We keep getting asked by mobile wash contractors for a machine they can leave on the truck. They clean lorries, diggers and concrete yards, mostly where there's no mains power. I'd like us to build a petrol-driven cold-water pressure washer skid with our own pump in it, because the spares are where the steady money is. Plan on 1,000 a year, and aim to build one for under $1,300, engine included.

At the gun they need at least 250 bar and 13.5 L/min, for hours at a stretch. Our hoses and guns are rated for 310 bar, so nothing the operator turns on the machine may take it past that. They let go of the trigger all day long and sometimes walk off with the engine running. That mustn't stall the engine or cook the pump. Water comes in from a 3/4 inch garden hose and goes out through a 3/8 inch quick coupler.

The space on the truck is 850 mm long, 480 mm wide and 600 mm high, and everything that sticks out counts. Keep it under 75 kg dry so two people can lift it off. It will live outdoors, get wet and ride over rough roads. Cover the drive between engine and pump so nobody catches a sleeve from the outside. Whatever wears in that drive should be adjustable or replaceable with ordinary spanners, and a contractor should be able to change a pump valve at the roadside without opening the oil side.

## Design

## What 250 bar at the gun costs in power

The water alone takes 250 bar × 13.5 L/min / 600 = 5.6 kW. With about 16% lost in pump and belts, the engine gives 6.7 kW. I choose a bought 389 cc petrol engine: 8.7 kW at 3,600 rpm, 32 kg, with a 25.4 mm keyed shaft. It uses nearly half the mass allowance.

The load cases are:

- 290 bar in all high-pressure parts, the point where the machine unloads
- 57 Nm peak at the pump crank
- road shock on everything bolted to the base

## Getting from 3,600 rpm to a pump that lasts

| Choice | Option | Result |
|---|---|---|
| Drive | Pump on the engine shaft | Each valve closes 60 times a second. Across the truck, 315 mm of engine and 180 mm of pump with covers make 495 mm, over the 480 allowed. Turned lengthwise it fits, but the valves work as hard. |
| | Reduction gearbox | Slows the pump, but adds a costly bought unit. The cost aim rules it out. |
| | **V-belts, 2.5:1** | Each valve closes 24 times a second, and the pump sits beside the engine. |
| Belt tension | Idler pulley | Adds a bearing, an arm and another bend in the belts. |
| | **Sliding pump** | Needs only slots, a draw rod and a bracket. |
| Trigger released | Relief valve | The pump keeps working at 290 bar and turns 290 × 15.1 / 600 = 7.3 kW into heat. |
| | **Unloader with hose check** | The pump circulates at low pressure. |

Both shafts lie across the base. Pulleys of 68 and 170 mm datum diameter give 1,440 rpm. A narrow belt carries about 3 kW here, so two fall short of the engine's 8.7 kW and three are used. Three carry about 9 kW, which leaves almost nothing for the jolts of a one-cylinder engine and a plunger pump, so their number must be worked out with the belt maker's service factor.

The pump stands on two Z-section rails with 50 mm slots. With four bolts eased, one nut on the draw rod pulls it away from the engine. It slides 18.5 mm either way, which gives 16.5 mm of take-up from the belts' nominal centres and 20.5 mm of slack for fitting them.

## Three plungers, with water kept out of the oil

Three throws at 120° smooth the flow. At a stroke of 11.7 mm, 18 mm plungers sweep only 12.9 L/min. The next common size, 20 mm, sweeps 3 × 314 mm² × 11.7 mm = 11.0 cm³ a turn, or 15.9 L/min. I expect about 15.1 delivered, which leaves something for wear.

Each plunger pushes back with 314 mm² × 29 MPa = 9.1 kN. A crosshead in a 30 mm bore takes the connecting rod's side force, so the ceramic plunger runs straight. Two tapered roller bearings carry the crank, and shims set its end play.

Between the water seals and the oil seals the crankcase has a 16 mm gap, open below. Leakage drops out there before it reaches the oil.

Pressure on each 30 mm packing bore loads the manifold bolts with 707 mm² × 29 MPa = 20.5 kN. Eight M8 bolts stand in four pairs between and beside the cylinders. An inner bolt can carry a quarter of two cylinders, 10.3 kN, or 280 MPa on its 36.6 mm² stress area. The bolt grade and a preload that keeps the joint shut, without stripping the aluminium threads, are still to be worked out.

The six valves are identical cartridges, each under its own M24 cap. The cap comes off and the valve lifts out whole by its cage.

## Letting go of the trigger

When flow stops, a check valve traps the hose pressure. That pressure pushes a piston down against the main spring, and the piston pushes a ball off its seat. Water then returns through a looped hose to the inlet tee. A thermal valve dumps it once it passes 60 °C.

The piston's ring area less the ball seat's bore is 62.8 − 33.2 = 29.6 mm². The spring has five active coils of 5 mm wire at 25 mm mean diameter, so its rate is 81,500 × 5⁴ / (8 × 25³ × 5) = 81.5 N/mm. Two nuts jammed on the stem stop the knob where the spring is squeezed 10.5 mm as the ball starts to open: 10.5 × 81.5 / 29.6 = 28.9 MPa, or 289 bar.

## Materials and processes at 1,000 a year

| Pieces | Material | Process | What it asks of the shape |
|---|---|---|---|
| Base, rails, gussets | Steel S235, 4 and 3 mm | Laser cut and bent; gussets welded to rails; powder or zinc | One thickness per piece, relieved corners |
| Guard tray, cover | Aluminium 5052, 3 and 2 mm | Laser cut and bent | Holes near bends drilled afterwards |
| Crankcase, rear cover | Aluminium A356 | Sand cast, machined | Draft, and stock on every seat |
| Bearing covers | Aluminium 6061 | Turned | Spigot and seat concentric |
| Crankshaft | 42CrMo4 | Turned with offset throws, hardened, ground | Pins inside the bar's outline |
| Rods and caps | Aluminium A380 | Die cast, bored as pairs | Draft, and stock in the bores |
| Manifold, unloader body | Brass CW617N | Hot forged, drilled | One parting plane, straight passages |
| Caps, seal cases, tee, glands | Brass C360 | Turned from bar | Thread reliefs |
| Crossheads, valve seats, poppets, piston, ball seat | Stainless 420 | Turned, hardened, ground | Lead-ins for seals |
| Pulleys | Cast iron | Small one from bar, large one sand cast | Stock on rim and hub |
| Valve cages, knob | Acetal, PA6 | Injection moulded | Draft, even walls |

The cost aim also settles the manifold. Cut from a solid block it would start as more than 9 kg of brass, much of it bound for chips.

Engine, belts, taper bushings, bearings, seals, ceramic plungers, hose, couplings, thermal valve, feet and screws are bought in standard sizes.

## Order of assembly

1. Bolt the feet, tension bracket and engine to the base.
2. On the bench, slide the crossheads and rods into the crankcase. Pass the crankshaft in through a bearing seat, then fit rod caps, bearings and covers.
3. Clamp on the plungers, bolt on the loaded manifold, and fit the draw rod and rails.
4. Lower the pump onto the deck. The draw rod drops into the bracket's open slot.
5. Fit the guard tray, pulleys and belts. Tension the belts and close the cover.
6. Screw on the unloader and inlet tee, then push on the bypass hose.
7. Fill with oil, run on water, set the limit nuts against a gauge and look for leaks.

## Check against the brief

| Target | Verdict |
|---|---|
| 250 bar, 13.5 L/min | Not yet shown. I calculate 275 bar and about 15.1 L/min at the coupler, at about 8.2 kW from the engine. This leaves 25 bar for losses in the hose. But 8.2 kW is only 6% under the engine's 8.7 kW and rests on estimated losses, so pressure and flow must be measured at the gun. |
| For hours at a stretch | **Missed.** Even 250 bar at the coupler takes about 7.5 kW, and the engine is good for about 7 kW continuously. Long spells should stay near 235 bar there. An engine good for 8.2 kW continuously must replace this one, with belts, mass, size and price worked out again. |
| Never past 310 bar | 289 bar at the knob's stop, before seal friction; to be set and tested on the gauge |
| Trigger released, engine running | **Missed.** The low-pressure bypass runs through a hose that is bent too tightly and could kink shut. With a hose that allows the bend, the bypass and the 60 °C dump are still to be tested. |
| Hose connections | Met: 3/4 inch garden hose swivel, 3/8 inch quick coupler |
| 850 × 480 × 600 mm | Met only with the present engine: 756 × 417 × 512 mm, with levers, screw heads and fuel cap |
| 75 kg | Met only with the present engine: 64 kg. The stronger engine, the tray's brace and plate, the tie-down points and the new hose must together add less than 11 kg. |
| Drive covered from outside | Met on the outer side, where the cover closes it. The slot round the pump shaft, 74 × 32 mm, stays open on the pump side, so the pump can slide. The tray needs a plate there that moves with the pump and keeps sleeves and fingers off the pulley. |
| Drive serviced with spanners | To be tested on the truck. Four M6 screws free the cover, and one nut with its lock nut sets the tension, but the four rail nuts must be reached from under the deck. |
| Valve changed without opening the oil side | Met: one 30 mm hexagon cap per valve |
| Outdoors, wet, rough roads | **Missed.** At 72 of the 76 MPa it bears, the guard tray has too little in hand for rough roads until it is braced. Nothing in the model holds the skid to the truck yet, so the base needs tie-down points. The rest is to be tested. |
| $1,300 | Not costed. Belts, the forged manifold and standard bought parts serve it, but parts and labour at 1,000 a year must be added up before release, with the stronger engine. |

The engine margin is my main trade-off: larger plungers give flow in reserve and cost continuous pressure. The guard tray is the next weak spot. I estimate 72 MPa in it under vibration against the 76 it bears, so first samples must be shaken. A crack could drop the guard into the running belts, so the tray also needs a brace to the deck, worked out to bring that stress well down. Its bolt heads clear the inner belt by only 3.9 mm. The bypass hose is coiled tightly, at 55 mm radius and about 45 mm where one turn crosses to the next, and needs watching for kinks. A kink would shut the bypass and could burst the hose, which is rated for only 20 bar, so it must give way to one whose maker allows 45 mm, with end fittings to suit. The model below still has the present hose, tray, engine and base, and can't be released until all four are changed. The strength of the high-pressure walls also remains to be proved under load.

design.py (build123d, millimetres) builds the pieces and their assembly, and ends with product, the parts list, where each made piece names the folder of its shop programs. Part 1 of 3:

FILE: design.py
"""Belt-drive pressure washer skid: a bought petrol engine, a triplex plunger pump and its unloader on a folded base."""
from math import acos, asin, cos, degrees, radians, sin, sqrt, tan

from build123d import *


UP, DOWN = (Align.CENTER, Align.CENTER, Align.MIN), (Align.CENTER, Align.CENTER, Align.MAX)
X, Y, Z = Vector(1, 0, 0), Vector(0, 1, 0), Vector(0, 0, 1)

# Threads: major diameter, pitch, tap drill. G threads are ISO 228; R is an ISO 7-1 taper stud in an Rp port, drawn parallel
M6, M8, M16, M20, M24 = (6, 1, 5), (8, 1.25, 6.8), (16, 1.5, 14.5), (20, 1.5, 18.5), (24, 1.5, 22.5)
G18, G14, G38, G12 = (9.728, 0.907, 8.8), (13.157, 1.337, 11.8), (16.662, 1.337, 15.25), (20.955, 1.814, 19)
R38, UNF516 = G38, (7.938, 1.058, 6.9)
R38_TAP, R38_IN, STAND_OFF = 12, 9.5, 2  # a taper stud seals and stops in its thread, short of its hexagon
LOCK_6, LOCK_8 = (6.5, 13.5, 1.8), (8.7, 16.6, 2.5)  # wedge-locking washers, DIN 25201-4: bore, outside, thickness; the pair is one plain ring
LEAD, LEAD_ANGLE = 0.6, 30  # the lead-in of a bore that a seal is pushed into
LEAD_L = LEAD / tan(radians(LEAD_ANGLE))

# Base and feet
FOOT_D, FOOT_H, FOOT_WEB, FOOT_X, FOOT_Y = 64, 38, 14, 145, 282
BASE_T, DECK_Z, DECK_X, FLANGE_X, BASE_Y = 4, 71, 127, 159, 302
APRON_H, NOTCH_X = 28, 97
NOTCH_H = 11  # leaves the apron enough flange to lie on the die
SPARE_HOLES, SPARE_SLOTS = [(-107, -185), (-107, -221), (-84, 12)], [(5, -221), (33, -221)]
FEET = [(i * FOOT_X, j * FOOT_Y) for j in (-1, 1) for i in (-1, 1)]

# Shafts. The engine's stands 133.5 over its feet and 88.5 out of its drive face; the centres suit XPZ 900 belts
PUMP_Y, PUMP_Z, ENGINE_Y, ENGINE_Z = -84, 182, 171, DECK_Z + 133.5
ENGINE_SHAFT_D, ENGINE_SHAFT_L, PUMP_SHAFT_D, SHAFT_END = 25.4, 88.5, 24, 172
ENGINE_KEY, PUMP_KEY, KEY_X, KEY_L = (6.35, 6.35, 3.2), (8, 7, 4), 150, 36  # width, height, depth in the shaft
ENGINE_BOLTS, ENGINE_FOOT_T = [(x, y) for x in (-73, 30) for y in (-82, 114)], 18

# Rails and belt tensioner
RAIL_T, RAIL_L, RAIL_H, RAIL_Y, RAIL_TOE, RAIL_WEB, RAIL_TOP = 3, 190, 37, -124, 92, 64, 13
RAIL_BOLT_X, RAIL_BOLT_Y, RAIL_SLOT, GUSSET_L, GUSSET_H = 81, 57, (50, 9), 25, 20
PAD_X, PAD_Y, PAD_Z = 42, 42, DECK_Z + RAIL_H - PUMP_Z  # the pump's feet, about the rails' middle
DRAW_Z, DRAW_L, BRACKET_Y, BRACKET_W, BRACKET_L, BRACKET_H, BRACKET_HOLES = 98, 130, -210, 20, 45, 35, (10, 35)
BRACKET_TAP, BRACKET_SLOT, WASHER_T = 14, 9, 1.6

# Guard
GUARD_T, GUARD_X0, GUARD_X1, GUARD_Y0, GUARD_Y1, GUARD_TOP = 2, 101, 196, -199, 234, 284
GUARD_LIP, GUARD_TAB, TRAY_LIP = 20, 20, 22
TRAY_T, TRAY_FLANGE = 3, 30  # the tray carries the cover; a flange stiffens its back wall and takes the top screws
TOP_SCREWS = [(118, GUARD_Y0 + 45), (118, GUARD_Y1 - 45)]
SIDE_SCREWS = [(y, DECK_Z + 13) for y in (GUARD_Y0 + 30, GUARD_Y1 - 30)]
CLINCH_D = 8.7  # the shank of an M6 self-clinching nut
TRAY_SCREWS, FACE_PCD = [(113, -150), (113, 40)], 92  # through the deck, and into the engine's drive face

# Belt drive: three ISO 4183 SPZ grooves and type H split taper bushings
SMALL_PULLEY, LARGE_PULLEY = (68, 34), (170, 38)  # datum diameter, groove angle; 3600 rpm become 1440
DATUM_W, GROOVE_OVER, GROOVE_UNDER, BELT_UNDER, GROOVES = 8.5, 2, 9, 6, (8, 20, 32)
PULLEY_X, RIM_W, HUB_D, HUB_END, WEB_T, RIM_ID = 110, 40, 64, 52, 10, 138
BUSH_D, BUSH_L, BUSH_TAPER, BUSH_GAP, BUSH_FLANGE, BUSH_TAP = 41.3, 25.4, 1 / 16, 2, 6.35, 13.5
BUSH_PCD, PULLEY_STOCK = 50.8, 2
BUSH_SCREWS = [(0, j * BUSH_PCD / 2) for j in (1, -1)]

# Crank drive
PITCH, THROW, ROD_L = 44, 11.7 / 2, 54  # three plungers sweep 11 cc a turn, 15.9 L/min
THROWS = [(-PITCH, 120), (0, 0), (PITCH, 240)]  # place along the shaft, angle
CYLINDERS = [x for x, _ in THROWS]
PIN_D, PIN_W, PIN_FILLET, WEB_D, WEB_X, JOURNAL_D, JOURNAL_X, LAND_D, SEAL_LAND = 32, 20, 2, 48, 56, 30, 57, 28, 92
JOURNAL_FIT = JOURNAL_D + 0.02  # press seat for the cones
BEARING_D, BEARING_W = 62, 17.25  # ISO 355 tapered roller bearing 30206
BIG_END, BIG_W, SMALL_END, SMALL_W, SHANK_W, SHANK_T, ROD_WEB, WRIST_D = 44, PIN_W - 0.6, 22, 15.8, 16, 13, 4, 14
BOLT_SPAN, BOSS_D, BOSS_L, CAP_L, DOWEL_D, DOWEL_L, ROD_DRAFT, ROD_STOCK = 45, 13, 18, 14, 8, 8, 1.5, 0.45
DOWEL_HOLES, DOWEL_DEPTH = (DOWEL_D + 0.02, DOWEL_D - 0.02), DOWEL_L / 2 + 1  # in the rod and in the cap
GUIDE_D, STEM_D, HEAD_BACK, HEAD_FRONT, FORK_DEPTH, STEM_END, SPIGOT_D, SPIGOT_L = 30, 16, -14, 18, 26, 55, 10, 10
PIN_PLAY, SMALL_BORE, WRIST_HOLE, FORK_W, CAP_HOLE, OIL_HOLE = 0.06, WRIST_D + 0.04, WRIST_D - 0.03, SMALL_W + 0.6, 6.6, 3
WRIST_FIT, WRIST_L, WRIST_CHAMFER = WRIST_HOLE + 0.04, 26, 0.8
VENT_D, VENT_R, STEM_TAP, PLUNGER_D, PLUNGER_L = 4, 11.5, 16, 20, 55

# Crankcase: origin on the crankshaft, plungers toward -y
CAST_DRAFT, CASE_X, CASE_Z, CASE_REAR, CASE_NOSE, CASE_FRONT = 1.5, 68, 57, 54, -130, -138
ROOM_X, ROOM_Z, ROOM_FRONT, ROOM_R, BLOCK_Z, GUIDE_END, GAP = 60, 50, -44, 12, 24, -32, (-114, -98)
GAP_X, SUMP_R = 52, 12  # the plungers' thrust runs through the walls beside the drain gap and the cove between guide block and sump
RIM_X, RIM_Z, RIM_T, NOSE_X, NOSE_Z, SIDE_X, SIDE_D, SIDE_PCD = 74, 60, 17, 75, 30, 80, 100, 84
FILLER_Y, FILLER_Z, LUG_Y, OIL_SEAL, REGISTER, REGISTER_D = -112, 60, (-50, -28), (32, 7), 5, 37
LUG_SEAT, LUG_SPOT = Vector(0, LUG_Y[0] + 4, DRAW_Z - PUMP_Z), 18  # takes the draw rod and its jam nut
PAD_TAP, FILLER_TAP, BOLT_TAP, LID_TAP, SIDE_TAP = 15, 15.5, 16, 12, 11
PADS = [(i * PAD_X, RAIL_Y - PUMP_Y + j * PAD_Y) for i in (-1, 1) for j in (-1, 1)]
LID_T, LID_RIB, LID_SEAT, LID_BOSS, LID_STOCK, LID_SCREWS = 10, 7, 8, 13, 2, [(i * 66, j * 52) for i in (-1, 1) for j in (-1, 1)]
LID_FINS, FIN_OVER = [i * (24 + 14 * k) for i in (-1, 1) for k in range(3)], 2.5
LID_GROOVE, GROOVE_W, GROOVE_H, LID_PORTS = (128, 108, 16), 3.4, 1.9, [(G12, 0), (G14, -40)]
COVER_T, COVER_HUB, SHAFT_SEAL = 7, 10, (47, 7)
SHIM_T, SUPPORT_T = 0.5, 3
SPIGOT, SPIGOT_SEAT = SIDE_X - JOURNAL_X - BEARING_W - SHIM_T, 65  # wider than the bearings, so that one boring head reaches through both their seats

# Manifold: origin on its joint face; depths run toward -y
FORGE_DRAFT, BODY_X, BODY_Z, BODY_DEPTH, BOLT_SEAT, BAR_DEPTH = 3, 74, 48, 52, 54.5, 65
OUT_DEPTH, OUT_Z, OUT_X, OUT_D, TOP_FACE = 38, 33, 80, 9, 51
IN_DEPTH, IN_Z, IN_X, IN_D, FRONT_FACE = 17, -37, 76, 12, 58
BOLTS = [(x * PITCH / 2, z) for x in (-3, -1, 1, 3) for z in (-19, 19)]
BOLT_HOLE, SPOT_D, RISER_D = 8.5, 20, 8
CASE_D, CASE_L, PACKING, LOW_SEAL, DRAIN_Z, WEEP_D = 32, 17, (30, 7), (28, 5), 12.5, 2.5
CHAMBER = [(CASE_D, CASE_L - REGISTER), (PACKING[0], CASE_L - REGISTER + PACKING[1]), (21, 43)]
RETURN_D, RETURN_TILT, RETURN_L = 4, 35, 20  # leads seal leakage back to the inlet

# Check valves and the screwed ports that hold them
VALVE_D, SEAT_H, SEAT_BORE, SHOULDER_Z, SEAT_NOSE, SEAT_RING = 18, 6, 9, 3.5, (13.3, 1.6), (13, 2)  # the O-ring under a seat seals on the pocket's floor and keeps the stack tight
CAGE_H, CAGE_ID, CAGE_TOP, LEG_W, CATCH_W, CATCH_H, CATCH = 16, 13.1, 2, 3.2, 7, 1.4, 0.3
CAGE_FLAT = VALVE_D / 2 - 0.6  # flats on the legs keep the gate's vestige off the pocket's wall; the feet's corners still centre the cage
POPPET_D, POPPET_T, POST_D, POST_L, LIFT = 12.5, 2, 5.5, 3, 2.5
VALVE_SPRING = dict(wire=0.5, outer=7.5, active_coils=5, free_length=13.5, fitted_length=SHOULDER_Z + CAGE_H - CAGE_TOP - SEAT_H - POPPET_T)
NECK_L, THREAD_END, PLUG_L, CAP_AF, CAP_H, FITTING_AF = 3, 11, 12.5, 30, 10, 25
POCKET = PLUG_L + CAGE_H + SHOULDER_Z
PORT_TAP, TOP_TAP = THREAD_END + 2.5, TOP_FACE - OUT_Z - OUT_D / 2 - 1  # the top caps' threads stop clear of the outlet gallery

# Unloader: origin where its axis crosses the outlet gallery
UNLOADER_X, BARREL_D, BARREL_TOP, BARREL_BOTTOM, INLET_END, OUTLET_END, SIDE_END, BYPASS_Z = -116, 29, 44, -19, 26, 43, 22, 14  # the inlet boss leaves a full wall between its port and the ball's chamber
BALL_D, BALL_SEAT, BALL_SEAT_D, BALL_BORE, PISTON_D, PISTON_ROD, PISTON_Z, PISTON_H, STROKE = 9, (5, 10), 12, 6.5, 12, 8, 28, 7, 2.5
BALL_GAP, STEM_PIN_D, STEM_PIN_L, STEM_PIN_Z = 0.5, 3, 16, 55.5  # the pin runs in a slot of the gland and keeps the stem from turning
GLAND_SPIGOT, SLOT_W, SLOT_DEPTH, KNURL_D, KNURL_L = 8, STEM_PIN_D + 0.3, 7.5, 15, 8
SENSE_X, SENSE_TILT, SENSE_D, SENSE_L = -8.8, 28, 3.5, 22.5  # leads hose pressure over the piston
GLAND_H, LOCK_Z, NUT_AF, NUT_TOP, NUT_TAP, OUTLET_H, FITTING_TAP, SIDE_PORT_TAP = 6, 66, 16, 120, 18, 17, 10.5, 9
LIMIT_Z, LIMIT_H, THRUST_WASHER, BACK_UP_T = 70, 3, (20, 36, 1.5), 1  # two nuts, jammed on test, stop the knob where the valve unloads at 290 bar
CHECK_DEPTH, CHECK_CONE, CHECK_D, CHECK_L, CHECK_GUIDED, CHECK_PORT, CHECK_PORT_Z = 32, 4, 12.3, 17, 6, 5, 7  # the hose check valve; its origin is the throat of its seat
CHECK_SPRING_Z = CHECK_L + LIFT - VALVE_SPRING["fitted_length"]
BALL_SEAT_FIT = BALL_SEAT_D + 0.04
MAIN_SPRING = dict(wire=5, outer=30, active_coils=5, free_length=55.5, fitted_length=46.5)
NUT_Z = BARREL_TOP + GLAND_H + MAIN_SPRING["fitted_length"] + THRUST_WASHER[2]
BALL_Z = BALL_SEAT[0] - sqrt(BALL_D**2 - BALL_BORE**2) / 2
BALL_SPRING_Z = BALL_Z - sqrt(BALL_D**2 - (VALVE_SPRING["outer"] - 2 * VALVE_SPRING["wire"]) ** 2) / 2 - VALVE_SPRING["fitted_length"]
NIPPLE_GAP = -UNLOADER_X - INLET_END - OUT_X
KNOB_Z, KNOB_WAIST, KNOB_CROWN, KNOB_H, KNOB_RIBS = 51, 23, 68, 80, 12
TEE_L, TEE_NECK, TEE_BRANCH, TEE_X = 42, 8, 22, -IN_X - 2
HOSE_D, HOSE_BORE, BARB_HEX, BARB_END, LOOP_R, LOOP_X, LOOP_Y, LOOP_Z, TIE_Y = 19, 12.5, 14, 30, 55, (-106, -125), -72, 172, -112


def port(thread, depth=PORT_TAP):
    """A screwed port with a counterbore for the O-ring under the plug's head: (diameter, depth) steps."""
    return [(thread[0] + 1.25, NECK_L), (thread[0], depth), (thread[2], THREAD_END + 5)]


def tapped(thread, depth):
    return [(thread[0], depth), (thread[2], depth + round(2 * thread[1], 1))]


def stepped(steps, leads=()):
    """The outline of a hole of (diameter, depth) steps. The diameters in leads begin with a lead-in."""
    mouth = lambda d, top: [(d + 2 * LEAD, top), (d, top + LEAD_L)] if d in leads else [(d, top)]
    return [point for (_, top), (d, depth) in zip([(0, 0), *steps], steps) for point in [*mouth(d, top), (d, depth)]]


def on_cone(d):
    """The point of that diameter on the hose check's seat."""
    return d, (d - RISER_D) / 2 / tan(radians(LEAD_ANGLE))


def plug_end(thread, nose, end=PLUG_L):
    """The outline of a plug below its head: nose, thread and O-ring neck."""
    d = thread[0]
    return [(nose, -end), (nose, -THREAD_END), (d - 2, -THREAD_END), (d, 1 - THREAD_END), (d, -NECK_L), (d - 2, -NECK_L), (d - 2, 0)]


def crown(af, height):
    """The outline that a hexagon head is chamfered to."""
    corners = af / cos(radians(30))
    return [(af, 0), (af, 1.5), (corners, 1.5 + af / 20), (corners, height - af / 20), (af, height)]


def vee(pulley, z):
    """A belt groove as (diameter, z) points."""
    datum, angle = pulley
    top, root = (DATUM_W / 2 + h * tan(radians(angle / 2)) for h in (GROOVE_OVER, -GROOVE_UNDER))
    outer, inner = datum + 2 * GROOVE_OVER, datum - 2 * GROOVE_UNDER
    return [(outer, z - top), (inner, z - root), (inner, z + root), (outer, z + top)]


def taper_bore(start):
    mouth = BUSH_D - BUSH_GAP * BUSH_TAPER
    return [(mouth - (HUB_END - start) * BUSH_TAPER, start), (mouth, HUB_END)]


# Outlines of the turned pieces, as (diameter, z) points; grooves are (diameter, from, to)
CRANK = [(JOURNAL_D - 2, -75), (JOURNAL_FIT, -74), (JOURNAL_FIT, -JOURNAL_X), (37, -JOURNAL_X), (37, -WEB_X), (WEB_D, -WEB_X), (WEB_D, WEB_X), (37, WEB_X), (37, JOURNAL_X),
         (JOURNAL_FIT, JOURNAL_X), (JOURNAL_FIT, 74), (LAND_D, 76), (LAND_D, SEAL_LAND), (PUMP_SHAFT_D, SEAL_LAND + 6), (PUMP_SHAFT_D, SHAFT_END - 1), (PUMP_SHAFT_D - 2, SHAFT_END)]
CROSSHEAD = [(GUIDE_D - 0.06, HEAD_BACK), (GUIDE_D - 0.06, HEAD_FRONT - 1), (GUIDE_D - 2.06, HEAD_FRONT), (STEM_D, HEAD_FRONT),
             (STEM_D, STEM_END - 2), (STEM_D - 2, STEM_END), (SPIGOT_D - 0.05, STEM_END), (SPIGOT_D - 0.05, STEM_END + SPIGOT_L - 0.5), (SPIGOT_D - 1.05, STEM_END + SPIGOT_L)]
COVER_SPIGOT = [(SPIGOT_SEAT - 1.05, -SPIGOT), (SPIGOT_SEAT - 0.05, 0.5 - SPIGOT), (SPIGOT_SEAT - 0.05, 0), (SIDE_D - 2, 0), (SIDE_D - 2, COVER_T - 1)]
COVER_BACK = [(SIDE_D - 4, COVER_T), (66, COVER_T), (60, COVER_HUB)]
COVER_GROOVE, BLIND_BORE = (SPIGOT_SEAT - 3, -4.1, -1.5), [(54, SPIGOT + 2)]
SEAL_BORE = [(54, SPIGOT), (SHAFT_SEAL[0], SPIGOT + SHAFT_SEAL[1]), (LAND_D + 2, SPIGOT + COVER_HUB)]
SEAL_CASE = [(REGISTER_D - 1.05, 0), (REGISTER_D - 0.05, 0.5), (REGISTER_D - 0.05, REGISTER), (CASE_D - 0.05, REGISTER), (CASE_D - 0.05, CASE_L - 0.5), (CASE_D - 1.05, CASE_L)]
CASE_GROOVES, CASE_BORE = [(CASE_D - 2.5, 6.5, 8.5), (CASE_D - 4, DRAIN_Z - 1.5, DRAIN_Z + 1.5)], [LOW_SEAL, (PLUNGER_D + 0.3, CASE_L)]
SEAT = [(SEAT_NOSE[0], 0), SEAT_NOSE, (VALVE_D - 0.15, SEAT_NOSE[1]), (VALVE_D - 0.15, SHOULDER_Z), (CAGE_ID - 0.1, SHOULDER_Z), (CAGE_ID - 0.1, SEAT_H - 0.4), (POPPET_D, SEAT_H)]
SEAT_GROOVE, CATCH_D = (CAGE_ID - 0.3 - 2 * CATCH, SHOULDER_Z, SHOULDER_Z + CATCH_H + 0.1), CAGE_ID - 0.1 - 2 * CATCH
CHECK_POPPET, CHECK_GROOVE = [on_cone(6.5), on_cone(CHECK_D), (CHECK_D, CHECK_L)], (7, 0.5, 2.35)
CHECK_BORE = [(8, CHECK_L - CHECK_SPRING_Z), (6, CHECK_L - CHECK_PORT_Z + 3)]
POPPET = [(POPPET_D, 0), (POPPET_D, POPPET_T), (POST_D, POPPET_T), (POST_D, POPPET_T + POST_L)]
CAP_END, CAP_DISH = plug_end(M24, 17), [(21, 2.5), (11, 3)]
GLAND_END, GLAND_TOP = plug_end(M20, 10, BARREL_TOP - PISTON_Z), [(19, GLAND_H), (19, GLAND_H + GLAND_SPIGOT - 1), (17, GLAND_H + GLAND_SPIGOT)]
GLAND_LEAD = [(PISTON_ROD + 0.8, GLAND_END[0][1]), (PISTON_ROD, GLAND_END[0][1] + 1.2)]
OUTLET_PLUG, OUTLET_BORE, CHECK_GUIDE = plug_end(M20, 17, CHECK_DEPTH - CHECK_L + CHECK_GUIDED), 6, [(CHECK_D + 0.2, CHECK_GUIDED + LIFT)]
BALL_PLUG, BALL_PLUG_H, BALL_GUIDE = plug_end(M16, 11.5, 2.5 - BARREL_BOTTOM), 7, [(BALL_D + 0.2, 2.5 - BALL_SPRING_Z)]
PISTON = [(3, BALL_Z + BALL_D / 2 + BALL_GAP), (3, 14), (6, 17), (6, PISTON_Z - PISTON_H), (PISTON_D - 0.06, PISTON_Z - PISTON_H), (PISTON_D - 0.06, PISTON_Z),
          (PISTON_ROD - 0.05, PISTON_Z), (PISTON_ROD - 0.05, LOCK_Z), (M6[0], LOCK_Z), (M6[0], LOCK_Z + 25), (M6[0] - 2, LOCK_Z + 26)]
PISTON_GROOVES = [(PISTON_D - 2.5, 22.5, 25.5), (PISTON_ROD - 2.5, 37.5, 40.5), (4.6, LOCK_Z, LOCK_Z + 2)]
NUT_FOOT = LIMIT_Z + 2 * LIMIT_H + M6[1]
NUT = [(17, NUT_FOOT), (19, NUT_FOOT + 1), (19, NUT_Z), (30, NUT_Z), (30, NUT_Z + 3), (18, NUT_Z + 3), (18, NUT_TOP - KNURL_L),
       (KNURL_D, NUT_TOP - KNURL_L), (KNURL_D, NUT_TOP - 1), (KNURL_D - 2, NUT_TOP)]
TEE_END = [(G12[0] - 2.4, -12), (G12[0], -10.8), (G12[0], -3), (18, -3), (18, 0), (FITTING_AF, 0), (FITTING_AF, 2), (21, 2), (21, TEE_NECK)]
TEE_HEAD, TEE_PORTS = [(d, TEE_NECK - 1.5 + z) for d, z in crown(FITTING_AF, TEE_L - TEE_NECK + 1.5)[1:]], [(G14, 14, 1), (G18, 11, -1)]

# Stepped holes, as (diameter, depth)
SEAL_STEPS = [(REGISTER_D, REGISTER + SUPPORT_T), (OIL_SEAL[0] + 1.5, GAP[1] - CASE_FRONT), (OIL_SEAL[0], GAP[1] - CASE_FRONT + OIL_SEAL[1]), (GUIDE_D, GUIDE_END - CASE_FRONT)]
SIDE_STEPS = [(SPIGOT_SEAT, 6.5), (BEARING_D, SIDE_X)]  # the cup stands out of its seat, so the shim bears on it alone
VALVE_POCKET = [(VALVE_D + 1, POCKET - 5), (VALVE_D, POCKET)]  # wider where the passages cross it

INLET_STEPS = port(M24)[:2] + [(M24[2], FRONT_FACE - OUT_DEPTH)] + VALVE_POCKET + [(SEAT_BORE, FRONT_FACE - IN_DEPTH)]  # the tap drill ends on the riser's axis, and meets it with square edges
OUTLET_STEPS = port(M24, TOP_TAP) + VALVE_POCKET + [(RISER_D, TOP_FACE - IN_Z)]
IN_GALLERY, OUT_GALLERY = tapped(G12, 15) + [(IN_D, IN_X)], tapped(R38, R38_TAP) + [(OUT_D, OUT_X)]
CASE_SEATS, CHAMBER_SEATS, CAP_SEAT = [REGISTER_D, OIL_SEAL[0]], [CASE_D, PACKING[0]], [port(M24)[0][0]]  # bored, with a lead-in

UNLOADER_PORTS = [  # name, mouth, outward direction, steps, thread, diameters that are bored and have a lead-in
    ("piston port", (0, 0, BARREL_TOP), Z, port(M20) + [(PISTON_D, BARREL_TOP - PISTON_Z + PISTON_H + STROKE), (9, BARREL_TOP - BALL_SEAT[1])], M20, [port(M20)[0][0], PISTON_D]),
    ("ball port", (0, 0, BARREL_BOTTOM), -Z, port(M16)[:2] + [(M16[2], BALL_SEAT[0] - BARREL_BOTTOM), (BALL_SEAT_D, BALL_SEAT[1] - BARREL_BOTTOM)], M16, [port(M16)[0][0], BALL_SEAT_D]),
    ("outlet", (-OUTLET_END, 0, 0), -X, port(M20)[:2] + [(M20[2], CHECK_DEPTH - CHECK_CONE), (RISER_D, OUTLET_END)], M20, [port(M20)[0][0]]),
    ("inlet", (INLET_END, 0, 0), X, tapped(R38, R38_TAP) + [(RISER_D, INLET_END)], R38, []),
    *[("bypass", (0, j * SIDE_END, BYPASS_Z), Y * j, tapped(G14, SIDE_PORT_TAP) + [(6, SIDE_END)], G14, []) for j in (-1, 1)],
]
RETURNS = [Vector(x, -CASE_D / 2, DRAIN_Z - REGISTER) for x in CYLINDERS]
RETURN_WAY = Vector(0, cos(radians(RETURN_TILT)), -sin(radians(RETURN_TILT)))
SENSE_AT, SENSE_WAY = Vector(SENSE_X, 0, BARREL_TOP - port(M20)[2][1]), Vector(sin(radians(SENSE_TILT)), 0, cos(radians(SENSE_TILT)))


def facing(origin, way):
    """A place whose z axis points that way."""
    return Plane(origin, Y if abs(way.X) > 0.99 else X - way * way.X, way).location


def spin(outline, at=Location(), mode=Mode.ADD):
    """Revolves (diameter, z) points, closed along the axis."""
    with BuildSketch() as half:
        Polygon(*dict.fromkeys([(0, outline[0][1]), *[(d / 2, z) for d, z in outline], (0, outline[-1][1])]), align=None)
    revolve(at * Rot(X=90) * half.sketch, Axis(location=at), mode=mode)


def holes(steps, *places, leads=()):
    """Stepped holes of (diameter, depth) that go in against each place's z axis."""
    with BuildPart(mode=Mode.PRIVATE) as drill:
        spin([(d, -z) for d, z in stepped(steps, leads)])
    with Locations(*places):
        add(drill.part, mode=Mode.SUBTRACT)


def groove(d, z0, z1):
    with BuildSketch(Plane.XY.offset(z0)) as ring:
        Circle(d)
        Circle(d / 2, mode=Mode.SUBTRACT)
    extrude(ring.sketch, z1 - z0, mode=Mode.SUBTRACT)


def prism(af, z0, z1, mode=Mode.ADD, taper=0):
    with BuildSketch(Plane.XY.offset(z0)) as section:
        RegularPolygon(af / 2, 6, major_radius=False)
    extrude(section.sketch, z1 - z0, taper=taper, mode=mode)


def rod(d, a, b, mode=Mode.ADD):
    way = Vector(b) - Vector(a)
    with Locations(facing(a, way.normalized())):
        Cylinder(d / 2, way.length, align=UP, mode=mode)


def block(x, y, z, r=0, mode=Mode.ADD):
    """A box between pairs of coordinates, with all edges rounded by r."""
    with BuildPart(mode=Mode.PRIVATE) as box:
        with Locations((sum(x) / 2, sum(y) / 2, sum(z) / 2)):
            Box(*(abs(b - a) for a, b in (x, y, z)))
        if r:
            fillet(box.edges(), r)
    add(box.part, mode=mode)


def drafted(x, y, z, r, edge, draft, mode=Mode.ADD, at=Location()):
    """A box that is widest at z = 0 and drafted toward both ends; r rounds its upright corners, edge its ends."""
    with BuildPart(mode=Mode.PRIVATE) as box:
        with BuildSketch() as plan, Locations((sum(x) / 2, sum(y) / 2)):
            RectangleRounded(x[1] - x[0], y[1] - y[0], r)
        for end in filter(None, z):
            extrude(plan.sketch, abs(end), Z * (end / abs(end)), taper=draft)
        if edge:
            fillet([e for f in box.faces().filter_by(Plane.XY) if abs(f.center().Z) > 0.1 for e in f.edges()], edge)
    add(at * box.part, mode=mode)


def blend(body, r=2):
    """Rounds the root of the feature that was added last."""
    fillet(body.edges(Select.NEW), r)


def fold(middle, t, plane, length):
    """A strip bent along the points of its middle plane, with inside radii of one thickness."""
    with BuildSketch() as section:
        with BuildLine():
            FilletPolyline(*middle, radius=1.5 * t)
        trace(line_width=t)
    extrude(plane * section.sketch, length, plane.z_dir)


def bolt_circle(pcd, count, start=45):
    return [(pcd / 2 * cos(radians(start + k * 360 / count)), pcd / 2 * sin(radians(start + k * 360 / count))) for k in range(count)]


# ---------------------------------------------------------------- sheet metal
def make_base():
    t, top = BASE_T, DECK_Z - BASE_T / 2
    side = [(DECK_X - t / 2, top), (DECK_X - t / 2, FOOT_H + t / 2), (FLANGE_X, FOOT_H + t / 2)]
    with BuildPart() as base:
        fold([(-x, z) for x, z in side[::-1]] + side, t, Plane.XZ.offset(-BASE_Y), 2 * BASE_Y)
        fillet([e for e in base.edges().filter_by(Axis.Z) if abs(e.center().X) > FLANGE_X - 1], 5)
        for j in (-1, 1):
            end = BASE_Y + 2 * t
            fold([(j * (BASE_Y - t), top), (j * (end - t / 2), top), (j * (end - t / 2), DECK_Z - APRON_H)], t, Plane.YZ.offset(2 * t - DECK_X), 2 * DECK_X - 4 * t)
            block((-NOTCH_X, NOTCH_X), (j * BASE_Y, j * (end + 9)), (FOOT_H, DECK_Z - APRON_H + NOTCH_H), 3, Mode.SUBTRACT)
        holes([(9, t)], *[(x, y, FOOT_H + t) for x, y in FEET], *[(0, BRACKET_Y + y, DECK_Z) for y in BRACKET_HOLES])
        holes([(9, t)], *[(i * RAIL_BOLT_X, RAIL_Y + j * RAIL_BOLT_Y, DECK_Z) for i in (-1, 1) for j in (-1, 1)])
        holes([(11, t)], *[(x, ENGINE_Y + y, DECK_Z) for x, y in ENGINE_BOLTS])
        holes([(6, t)], *[(x, y, DECK_Z) for x, y in SPARE_HOLES])
        holes([(6.6, t)], *[(x, y, DECK_Z) for x, y in TRAY_SCREWS])
        with BuildSketch(Plane.XY.offset(DECK_Z)), Locations(*SPARE_SLOTS):
            SlotOverall(16, 8)
        extrude(amount=-t, mode=Mode.SUBTRACT)
    return base.part


def make_rail():
    t = RAIL_T
    with BuildPart() as rail:
        fold([(RAIL_TOE, t / 2), (RAIL_WEB - t / 2, t / 2), (RAIL_WEB - t / 2, RAIL_H - t / 2), (RAIL_TOP, RAIL_H - t / 2)], t, Plane.XZ.offset(-RAIL_L / 2), RAIL_L)
        with BuildSketch(), Locations((RAIL_BOLT_X, RAIL_BOLT_Y), (RAIL_BOLT_X, -RAIL_BOLT_Y)):
            SlotOverall(*RAIL_SLOT, rotation=90)
        extrude(amount=t, mode=Mode.SUBTRACT)
        holes([(9, t)], (PAD_X, PAD_Y, RAIL_H), (PAD_X, -PAD_Y, RAIL_H))
    return rail.part


def make_gusset():
    with BuildPart() as gusset:
        with BuildSketch() as outline:
            Polygon((0, 0), (GUSSET_L, 0), (GUSSET_L, 1), (1, GUSSET_H), (0, GUSSET_H), align=None)
            fillet(outline.vertices().sort_by_distance((0, 0))[0], RAIL_T)
        extrude(amount=RAIL_T / 2, both=True)
    return gusset.part


def make_draw_bracket():
    with BuildPart() as bracket:
        block((-BRACKET_W / 2, BRACKET_W / 2), (0, BRACKET_L), (0, BRACKET_H))
        block((-BRACKET_SLOT / 2, BRACKET_SLOT / 2), (0, BRACKET_L), (DRAW_Z - DECK_Z - BRACKET_SLOT / 2, BRACKET_H), mode=Mode.SUBTRACT)  # the draw rod drops in with the pump
        holes(tapped(M8, BRACKET_TAP), *[facing((0, y, 0), -Z) for y in BRACKET_HOLES])
    return bracket.part


def make_guard_tray():
    t, side, top = TRAY_T, GUARD_X1 - GUARD_T, GUARD_TOP - GUARD_T
    back, front, low, high, relief = GUARD_X0 + t / 2, side - t / 2, DECK_Z + t / 2, top - t / 2, 2 * t + 1
    with BuildPart() as tray:
        fold([(back, top - relief), (back, low), (front, low), (front, DECK_Z + TRAY_LIP)], t, Plane.XZ.offset(2 * t - GUARD_Y1), GUARD_Y1 - GUARD_Y0 - 4 * t)
        fold([(back, high - 4 * t), (back, high), (GUARD_X0 + TRAY_FLANGE, high)], t, Plane.XZ.offset(GUARD_TAB + t - GUARD_Y1), GUARD_Y1 - GUARD_Y0 - 2 * (GUARD_TAB + t))
        for y, j in ((GUARD_Y0, 1), (GUARD_Y1, -1)):
            wall = y + j * t / 2
            fold([(back, y + j * 3 * t), (back, wall), (side, wall)], t, Plane.XY.offset(DECK_Z + relief), top - DECK_Z - 2 * relief)
            fold([(wall, high - 4 * t), (wall, high), (y + j * GUARD_TAB, high)], t, Plane.YZ.offset(GUARD_X0 + relief), side - GUARD_X0 - relief - GUARD_T - 0.5)
        fillet([e for e in tray.edges().filter_by(Axis.Y) if e.length < t + 1 and e.center().X > front and e.center().Z < DECK_Z + 3 * t], 8)
        holes([(CLINCH_D, t)], *[(x, y, top) for x, y in TOP_SCREWS], *[facing((side, y, z), X) for y, z in SIDE_SCREWS])
        holes([(6.6, t)], *[(x, y, DECK_Z + t) for x, y in TRAY_SCREWS])
        holes([(9, t)], *[facing((GUARD_X0, ENGINE_Y + y, ENGINE_Z + z), -X) for y, z in bolt_circle(FACE_PCD, 4)])
        with BuildSketch(Plane.YZ.offset(GUARD_X0)):
            with Locations((ENGINE_Y, ENGINE_Z)):
                Circle(20)
            with Locations((PUMP_Y, PUMP_Z)):
                SlotOverall(RAIL_SLOT[0] + PUMP_SHAFT_D, 32)
        extrude(amount=t, mode=Mode.SUBTRACT)
    return tray.part


def make_guard_cover():
    t = GUARD_T
    top, side, lip = GUARD_TOP - t / 2, GUARD_X1 - t / 2, GUARD_X0 - 1.5 * t
    with BuildPart() as cover:
        fold([(GUARD_X0 + 2 * t, top), (side, top), (side, DECK_Z)], t, Plane.XZ.offset(-GUARD_Y1), GUARD_Y1 - GUARD_Y0)
        fold([(GUARD_X0 + 3 * t, top), (lip, top), (lip, GUARD_TOP - GUARD_LIP)], t, Plane.XZ.offset(14 - GUARD_Y1), GUARD_Y1 - GUARD_Y0 - 28)
        fillet([e for e in cover.edges().filter_by(Axis.X) if e.center().Z < GUARD_TOP - GUARD_LIP + 1], 6)
        holes([(7, t)], *[(x, y, GUARD_TOP) for x, y in TOP_SCREWS], *[facing((GUARD_X1, y, z), X) for y, z in SIDE_SCREWS])
    return cover.part


# ---------------------------------------------------------------- belt drive
def rim(pulley):
    outer = pulley[0] + 2 * GROOVE_OVER
    return [(outer, 0), *[point for z in GROOVES for point in vee(pulley, z)], (outer, RIM_W)]


def make_engine_pulley():
    with BuildPart() as pulley:
        spin(rim(SMALL_PULLEY) + [(HUB_D, RIM_W), (HUB_D, HUB_END)])
        spin(taper_bore(0), mode=Mode.SUBTRACT)
        holes(tapped(M6, BUSH_TAP), *[(x, y, HUB_END) for x, y in BUSH_SCREWS])
    return pulley.part


def pulley_casting():
    """Rim, web and hub of the large pulley with their stock, parted at the middle of the rim."""
    mid, stock, lean = RIM_W / 2, PULLEY_STOCK, 2 * tan(radians(3))
    outer, reach = LARGE_PULLEY[0] + 2 * (GROOVE_OVER + stock), mid + stock
    hub = lambda z: (HUB_D + 7 - abs(z - mid) * lean, z)
    with BuildPart() as casting:
        spin([hub(-stock), hub(mid - WEB_T / 2), (RIM_ID, mid - WEB_T / 2), (RIM_ID + reach * lean, -stock), (outer, -stock), (outer + reach * lean, mid),
              (outer, RIM_W + stock), (RIM_ID + reach * lean, RIM_W + stock), (RIM_ID, mid + WEB_T / 2), hub(mid + WEB_T / 2), hub(HUB_END + stock)])
        fillet([e for e in casting.edges().filter_by(GeomType.CIRCLE) if abs(abs(e.arc_center.Z - mid) - WEB_T / 2) < 0.1], 4)
    return casting.part


def make_pump_pulley():
    with BuildPart() as pulley:
        add(pulley_casting())
        spin(rim(LARGE_PULLEY) + [(HUB_D, RIM_W), (HUB_D, HUB_END)], mode=Mode.INTERSECT)
        spin(taper_bore(0), mode=Mode.SUBTRACT)
        holes(tapped(M6, BUSH_TAP), *[(x, y, HUB_END) for x, y in BUSH_SCREWS])
    return pulley.part


def make_bushing(bore, key):
    with BuildPart() as bushing:
        spin([(BUSH_D - BUSH_L * BUSH_TAPER, -BUSH_L), (BUSH_D, 0), (63.5, 0), (63.5, BUSH_FLANGE)])
        holes([(bore, 40)], (0, 0, BUSH_FLANGE))
        holes([(6.6, BUSH_FLANGE)], *[(x, y, BUSH_FLANGE) for x, y in BUSH_SCREWS])
        block((0, bore / 2 - key[2] + key[1] + 0.2), (-key[0] / 2, key[0] / 2), (-BUSH_L, BUSH_FLANGE), mode=Mode.SUBTRACT)
        holes([(M6[0], BUSH_FLANGE)], *[(x, y, BUSH_FLANGE) for x, y in bolt_circle(BUSH_PCD, 2)])  # the screws go in here to jack the pulley off
        block((-40, 0), (-0.75, 0.75), (-BUSH_L, BUSH_FLANGE), mode=Mode.SUBTRACT)
    return bushing.part


def make_key(shaft, key):
    """A round-ended parallel key, where it lies in its shaft."""
    with BuildPart() as bar:
        with BuildSketch(Plane.YZ.offset(shaft / 2 - key[2])), Locations((0, KEY_X)):
            SlotOverall(KEY_L, key[0], rotation=90)
        extrude(amount=key[1])
    return bar.part


def make_belt():
    span, r0, r1 = Vector(ENGINE_Y - PUMP_Y, ENGINE_Z - PUMP_Z), LARGE_PULLEY[0] / 2, SMALL_PULLEY[0] / 2
    a, lean = acos((r0 - r1) / span.length), tan(radians(18))
    out, back = (span.normalized().rotate(Axis.Z, j * degrees(a)) for j in (1, -1))
    with BuildPart() as belt:
        with BuildLine() as path:
            Line(out * r0, span + out * r1)
            ThreePointArc(span + out * r1, span + span.normalized() * r1, span + back * r1)
            Line(span + back * r1, back * r0)
            ThreePointArc(back * r0, span.normalized() * -r0, out * r0)
        with BuildSketch(Plane(out * r0, Z, Z.cross(out))):
            Polygon(*[(j * (DATUM_W / 2 + h * lean), h) for j, h in ((-1, -BELT_UNDER), (1, -BELT_UNDER), (1, GROOVE_OVER), (-1, GROOVE_OVER))], align=None)
        sweep(path=path.wire())
    return belt.part


# ---------------------------------------------------------------- pump, drive end
def crankcase_outside():
    """The casting's outside, parted at z = 0. Faces that are machined stand long."""
    sump = ROOM_FRONT - (CASE_X - ROOM_X)
    with BuildPart() as casting:
        drafted((-CASE_X, CASE_X), (CASE_NOSE, CASE_REAR), (-CASE_Z, CASE_Z), 8, 4, CAST_DRAFT)
        drafted((-2 * CASE_X, 2 * CASE_X), (2 * CASE_NOSE, sump), (0, CASE_Z), 2 * SUMP_R, SUMP_R, CAST_DRAFT, Mode.SUBTRACT, Pos(Z=-BLOCK_Z - CASE_Z))
        blend(casting, 3)
        drafted((-RIM_X, RIM_X), (CASE_REAR - RIM_T, CASE_REAR + 14), (-RIM_Z, RIM_Z), 6, 4, CAST_DRAFT)
        blend(casting)
        drafted((-NOSE_X, NOSE_X), (CASE_FRONT - 14, GAP[0]), (-NOSE_Z, NOSE_Z), 5, 3, CAST_DRAFT)
        blend(casting)
        rod(SIDE_D, (-SIDE_X - 6, 0, 0), (SIDE_X + 6, 0, 0))
        drafted((-12, 12), LUG_Y, (DRAW_Z - PUMP_Z - 11, 0), 6, 3, CAST_DRAFT)
        blend(casting)
        for x, y in PADS:
            spin([(21, PAD_Z - 2), (25, 0)], Pos(x, y))
            blend(casting, 3)
        drafted((7 - CASE_X, CASE_X - 7), (CASE_NOSE + 7, CASE_REAR - RIM_T - 7), (0, 4), 5, 1, 10, at=Pos(Z=CASE_Z - 2.5))
        spin([(30, CASE_Z - 3), (28, FILLER_Z + 2)], Pos(0, FILLER_Y))
    return casting.part


def crankcase_room():
    """What the core forms: the oil room, its gallery over the guides, and the drain gap in front of the oil seals."""
    with BuildPart() as room:
        drafted((-ROOM_X, ROOM_X), (ROOM_FRONT, CASE_REAR + 45), (-ROOM_Z, ROOM_Z), ROOM_R + 3, ROOM_R, CAST_DRAFT)
        drafted((2 - ROOM_X, ROOM_X - 2), (CASE_NOSE + 8, 0), (-12, 12), 12, 8, CAST_DRAFT, at=Pos(Z=BLOCK_Z + 12))
        drafted((-GAP_X, GAP_X), GAP, (-50, BLOCK_Z - 7), 6, 3, CAST_DRAFT)
    return room.part


def make_crankcase():
    with BuildPart() as case:
        add(crankcase_outside())
        block((-SIDE_X, SIDE_X), (CASE_FRONT, CASE_REAR), (-100, FILLER_Z), mode=Mode.INTERSECT)
        add(crankcase_room(), mode=Mode.SUBTRACT)
        holes([(30, 3)], *[(x, y, PAD_Z) for x, y in PADS])
        holes(tapped(M8, PAD_TAP), *[facing((x, y, PAD_Z), -Z) for x, y in PADS])
        holes(SIDE_STEPS, *[facing((i * SIDE_X, 0, 0), X * i) for i in (-1, 1)], leads=[SPIGOT_SEAT])
        holes(tapped(M6, SIDE_TAP), *[facing((i * SIDE_X, y, z), X * i) for i in (-1, 1) for y, z in bolt_circle(SIDE_PCD, 4)])
        holes(tapped(M6, LID_TAP), *[facing((x, CASE_REAR, z), Y) for x, z in LID_SCREWS])
        holes(SEAL_STEPS, *[facing((x, CASE_FRONT, 0), -Y) for x in CYLINDERS], leads=CASE_SEATS)
        holes(tapped(M8, BOLT_TAP), *[facing((x, CASE_FRONT, z), -Y) for x, z in BOLTS])
        holes([(G38[0], FILLER_TAP)], (0, FILLER_Y, FILLER_Z))
        holes([(LUG_SPOT, 4), (M8[0], 30)], facing(LUG_SEAT - Y * 4, -Y))
    return case.part


def lid_casting():
    """The finned rear cover with its stock, parted on its joint face."""
    with BuildPart() as lid:
        drafted((-RIM_X, RIM_X), (-RIM_Z, RIM_Z), (0, LID_T + LID_STOCK), 8, 2, 2, at=Pos(Z=-LID_STOCK))
        for x in LID_FINS:
            drafted((x - 4, x + 4), (-RIM_Z - FIN_OVER, RIM_Z + FIN_OVER), (0, LID_STOCK + LID_T + LID_RIB), 3.5, 1.5, 3, at=Pos(Z=-LID_STOCK))
            blend(lid)
        for thread, y in LID_PORTS:
            spin([(thread[0] + 9, LID_T - 1), (thread[0] + 8, LID_BOSS + LID_STOCK)], Pos(0, y))
            blend(lid)
    return lid.part

def make_rear_cover():
    with BuildPart() as lid:
        add(lid_casting())
        split(bisect_by=Plane.XY)
        with BuildSketch():
            RectangleRounded(*[s + GROOVE_W for s in LID_GROOVE[:2]], LID_GROOVE[2] + GROOVE_W / 2)
            RectangleRounded(*[s - GROOVE_W for s in LID_GROOVE[:2]], LID_GROOVE[2] - GROOVE_W / 2, mode=Mode.SUBTRACT)
        extrude(amount=GROOVE_H, mode=Mode.SUBTRACT)
        holes([(12, LID_T - LID_SEAT), (6.6, LID_T)], *[(x, y, LID_T) for x, y in LID_SCREWS])
        for thread, y in LID_PORTS:
            holes([(thread[0] + 9, LID_STOCK), (thread[0], LID_BOSS + LID_STOCK)], (0, y, LID_BOSS + LID_STOCK))
    return lid.part


def bearing_cover(bore):
    with BuildPart() as cover:
        spin(COVER_SPIGOT + COVER_BACK)
        groove(*COVER_GROOVE)
        holes(bore, facing((0, 0, -SPIGOT), -Z), leads=SHAFT_SEAL[:1])
        holes([(6.6, COVER_T)], *[(x, y, COVER_T) for x, y in bolt_circle(SIDE_PCD, 4)])
    return cover.part

def make_blind_cover():
    return bearing_cover(BLIND_BORE)


def make_seal_cover():
    return bearing_cover(SEAL_BORE)


def throw(angle):
    return -THROW * cos(radians(angle)), THROW * sin(radians(angle))


def make_crankshaft():
    with BuildPart() as shaft:
        spin(CRANK)
        with BuildPart(mode=Mode.PRIVATE) as gap:
            with BuildSketch(Plane.XZ), Locations(((PIN_D - PIN_PLAY) / 2, 0)):
                RectangleRounded(PIN_D, PIN_W, PIN_FILLET, align=(Align.MIN, Align.CENTER))
            revolve(axis=Axis.Z)
        add([Pos(*throw(angle), z) * gap.part for z, angle in THROWS], mode=Mode.SUBTRACT)
        add(make_key(PUMP_SHAFT_D, PUMP_KEY), mode=Mode.SUBTRACT)
    return shaft.part


def eye(outer, bore, width, edge, x=0):
    """A cast ring, drafted both ways from z = 0, with stock in its bore and the bore's edges chamfered."""
    lean, half, cored = tan(radians(ROD_DRAFT)) * width, width / 2, bore - 2 * ROD_STOCK
    spin([(outer - lean, -half), (outer, 0), (outer - lean, half)], Pos(x))
    side = [(cored + lean, half - edge - ROD_STOCK + lean / 2), (bore + 2 * edge, half)]
    spin([*[(d, -z) for d, z in side[::-1]], (cored, 0), *side], Pos(x), Mode.SUBTRACT)


def rod_casting(way):
    """A die casting with its stock, parted at z = 0. The rod lies toward -x (way = -1) from its split face, the cap toward +x."""
    length = BOSS_L if way < 0 else CAP_L + ROD_STOCK
    with BuildPart() as casting:
        for j in (-1, 1):
            spin([(BOSS_D, -2), (BOSS_D, length), (0, length + 0.35)], facing((0, j * BOLT_SPAN / 2, 0), X * way))
        if way < 0:
            drafted((-ROD_L, 0), (-SHANK_W / 2, SHANK_W / 2), (-SHANK_T / 2, SHANK_T / 2), 2, 1, ROD_DRAFT)
            for j in (-1, 1):
                drafted((SMALL_END / 2 + 1 - ROD_L, -BIG_END / 2 - 1), (3.5 - SHANK_W / 2, SHANK_W / 2 - 3.5), (0, j * (ROD_WEB - SHANK_T) / 2), 3, 1, 5, Mode.SUBTRACT, Pos(Z=j * SHANK_T / 2))
            eye(SMALL_END, SMALL_BORE, SMALL_W, 0.3, -ROD_L)
        eye(BIG_END, PIN_D, BIG_W, PIN_FILLET)  # the chamfers clear the crank pin's fillets
        drafted(sorted((-way * ROD_STOCK, way * 2 * ROD_L)), (-BIG_END, BIG_END), (-BIG_W, BIG_W), 2, 0, ROD_DRAFT / 2, Mode.INTERSECT)
    return casting.part


def make_connecting_rod():
    with BuildPart() as body:
        add(rod_casting(-1))
        split(bisect_by=Plane.YZ, keep=Keep.BOTTOM)
        holes([(DOWEL_HOLES[0], DOWEL_DEPTH), (M6[0], BOSS_L + 1)], *[facing((0, j * BOLT_SPAN / 2, 0), X) for j in (-1, 1)])
        holes([(OIL_HOLE, SMALL_END + 2)], facing((-ROD_L, SMALL_END / 2 + 1, 0), Y))
        holes([(PIN_D, BIG_W)], (0, 0, BIG_W / 2))
        holes([(SMALL_BORE, SMALL_W)], (-ROD_L, 0, SMALL_W / 2))
    return body.part


def make_rod_cap():
    """Two hollow dowels place it on its rod; the two are bored bolted together and stay a pair."""
    with BuildPart() as cap:
        add(rod_casting(1))
        split(bisect_by=Plane.YZ)
        holes([(DOWEL_HOLES[1], DOWEL_DEPTH), (CAP_HOLE, CAP_L)], *[facing((0, j * BOLT_SPAN / 2, 0), -X) for j in (-1, 1)])
        holes([(BOSS_D + 0.5, BIG_END / 2)], *[facing((CAP_L, j * BOLT_SPAN / 2, 0), -X) for j in (-1, 1)])
        holes([(OIL_HOLE, BIG_END / 2)], facing((BIG_END / 2, 0, 0), X))
        holes([(PIN_D, BIG_W)], (0, 0, BIG_W / 2))
    return cap.part


def make_crosshead():
    with BuildPart() as head:
        spin(CROSSHEAD)
        block((-FORK_W / 2, FORK_W / 2), (-GUIDE_D, GUIDE_D), (HEAD_BACK, HEAD_BACK + FORK_DEPTH), mode=Mode.SUBTRACT)
        holes([(WRIST_HOLE, GUIDE_D)], facing((GUIDE_D / 2, 0, 0), X))
        holes([(VENT_D, HEAD_FRONT)], (0, VENT_R, HEAD_FRONT), (0, -VENT_R, HEAD_FRONT))
        holes(tapped(M6, STEM_TAP), (0, 0, STEM_END + SPIGOT_L))
    return head.part


def make_wrist_pin():
    with BuildPart() as pin:
        Cylinder(WRIST_FIT / 2, WRIST_L, align=UP)
        chamfer(pin.edges().filter_by(GeomType.CIRCLE), WRIST_CHAMFER)
    return pin.part


def make_plunger():
    with BuildPart() as sleeve:
        spin([(PLUNGER_D, 0), (PLUNGER_D, PLUNGER_L - 1), (PLUNGER_D - 1, PLUNGER_L)])
        holes([(SPIGOT_D, SPIGOT_L), (6.5, PLUNGER_L)], facing((0, 0, 0), -Z))
    return sleeve.part


# ---------------------------------------------------------------- pump, water end
def manifold_forging():
    """Built face up, with z the depth from the joint face and y upward; parted at the outlet gallery. Faces that are machined stand long."""
    parting, face = Pos(Z=OUT_DEPTH), Pos(Z=BODY_DEPTH - 3)
    with BuildPart() as forging:
        drafted((-BODY_X, BODY_X), (-BODY_Z, BODY_Z), (-OUT_DEPTH - 6, BODY_DEPTH - OUT_DEPTH), 9, 3, FORGE_DRAFT, at=parting)
        rod(27, (-OUT_X - 5, OUT_Z, OUT_DEPTH), (OUT_X + 5, OUT_Z, OUT_DEPTH))
        with BuildSketch(Plane.YZ):
            ends = ((IN_DEPTH, 14.5), (OUT_DEPTH, 16))
            for depth, r in ends:
                with Locations((IN_Z, depth)):
                    Circle(r)
            Polygon(*[(IN_Z + j * r, depth) for j in (1, -1) for depth, r in ends[::j]], align=None)
            Rectangle(200, 2 * BODY_DEPTH - 8, mode=Mode.INTERSECT)
        extrude(amount=OUT_X + 5, both=True)
        drafted((-52, 52), (-10.5, 10.5), (0, BAR_DEPTH - BODY_DEPTH + 3), 10, 1.5, 9, at=face)
        drafted((-PITCH - 6, PITCH + 6), (OUT_Z - 0.5, OUT_Z + 3.5), (0, 7), 1.5, 0, 7, at=face)
        for x in CYLINDERS:
            rod(33, (x, OUT_Z, OUT_DEPTH), (x, TOP_FACE + 5, OUT_DEPTH))
            spin([(27, -6), (36, OUT_DEPTH), (33, FRONT_FACE + 1.5)], Pos(x, IN_Z))
            spin([(33, BODY_DEPTH - 1), (17, BAR_DEPTH - 2)], Pos(x))
            drafted((x - 8, x + 8), (IN_Z, BODY_Z - 3), (0, 6), 3, 1, 7, at=face)
        for x, y in BOLTS:
            spin([(18, OUT_DEPTH - 12), (19, OUT_DEPTH), (17, BOLT_SEAT + 1.5)], Pos(x, y))
        for x in (-PITCH / 2, PITCH / 2):
            drafted((x - 7, x + 7), (-15, 15), (0, BOLT_SEAT + 1 - BODY_DEPTH + 3), 3, 0, 7, at=face)
    return forging.part


def make_manifold():
    with BuildPart() as manifold:
        add(manifold_forging())
        block((-OUT_X, OUT_X), (-60, TOP_FACE), (0, BAR_DEPTH), mode=Mode.INTERSECT)
        holes(CHAMBER, *[facing((x, 0, 0), -Z) for x in CYLINDERS], leads=CHAMBER_SEATS)
        holes([(RETURN_D, RETURN_L + 8)], *[facing(at + RETURN_WAY * 8, RETURN_WAY) for at in RETURNS])
        holes([(SPOT_D, BAR_DEPTH - BOLT_SEAT), (BOLT_HOLE, BAR_DEPTH)], *[(x, y, BAR_DEPTH) for x, y in BOLTS])
        block((-BODY_X, BODY_X), (IN_Z - 20, IN_Z + 20), (FRONT_FACE, BAR_DEPTH), mode=Mode.SUBTRACT)
        holes(INLET_STEPS, *[(x, IN_Z, FRONT_FACE) for x in CYLINDERS], leads=CAP_SEAT)
        holes(OUTLET_STEPS, *[facing((x, TOP_FACE, OUT_DEPTH), Y) for x in CYLINDERS], leads=CAP_SEAT)
        for i in (-1, 1):
            block((i * IN_X, i * OUT_X), (IN_Z - 20, IN_Z + 20), (0, BAR_DEPTH), mode=Mode.SUBTRACT)
            holes(IN_GALLERY, facing((i * IN_X, IN_Z, IN_DEPTH), X * i))
            holes(OUT_GALLERY, facing((i * OUT_X, OUT_Z, OUT_DEPTH), X * i))
    return manifold.part


def hex_plug(outline, af, height):
    """Turned from hexagon bar."""
    prism(af, outline[0][1], height)
    spin(outline, mode=Mode.INTERSECT)


def make_valve_cap():
    with BuildPart() as cap:
        hex_plug(CAP_END + crown(CAP_AF, CAP_H), CAP_AF, CAP_H)
        holes(CAP_DISH, (0, 0, CAP_H), leads=CAP_DISH[0][:1])
    return cap.part


def make_valve_seat():
    with BuildPart() as seat:
        spin(SEAT)
        groove(*SEAT_GROOVE)
        holes([(SEAT_BORE, SEAT_H)], (0, 0, SEAT_H))
    return seat.part


def make_poppet():
    with BuildPart() as poppet:
        spin(POPPET)
    return poppet.part


def cross(width, height):
    with BuildPart(mode=Mode.PRIVATE) as arms:
        with BuildSketch():
            Rectangle(VALVE_D + 2, width)
            Rectangle(width, VALVE_D + 2)
        extrude(amount=height, taper=0.6)
    return arms.part


def cage_room():
    """The room between the cage's legs and inside its catches."""
    roof = CAGE_H - CAGE_TOP
    with BuildPart(mode=Mode.PRIVATE) as room:
        add(cross(LEG_W, roof))
        spin([(CAGE_ID, 0), (CAGE_ID - 0.3, roof)], mode=Mode.INTERSECT)
        spin([(CAGE_ID + 0.1, 0), (CATCH_D, 0.7), (CATCH_D, CATCH_H), (CATCH_D - 0.3, roof)])
    return room.part


def make_valve_cage():
    """Four legs guide the poppet, and their feet snap into the seat's groove; the post centres the spring and stops the lift."""
    roof, stop = CAGE_H - CAGE_TOP, SEAT_H - SHOULDER_Z + POPPET_T + POST_L + LIFT
    with BuildPart() as cage:
        add([cross(LEG_W, CAGE_H), cross(CATCH_W, CATCH_H)])
        spin([(VALVE_D - 0.15, 0), (VALVE_D - 0.45, CAGE_H)], mode=Mode.INTERSECT)
        drafted((-CAGE_FLAT, CAGE_FLAT), (-CAGE_FLAT, CAGE_FLAT), (0, CAGE_H), 1, 0, 0.6, Mode.INTERSECT)
        add(cage_room(), mode=Mode.SUBTRACT)
        spin([(POST_D - 0.2, stop), (POST_D, roof), (8.5, roof), (8.4, CAGE_H)])
        spin([(2.3, stop), (2, roof)], mode=Mode.SUBTRACT)
    return cage.part
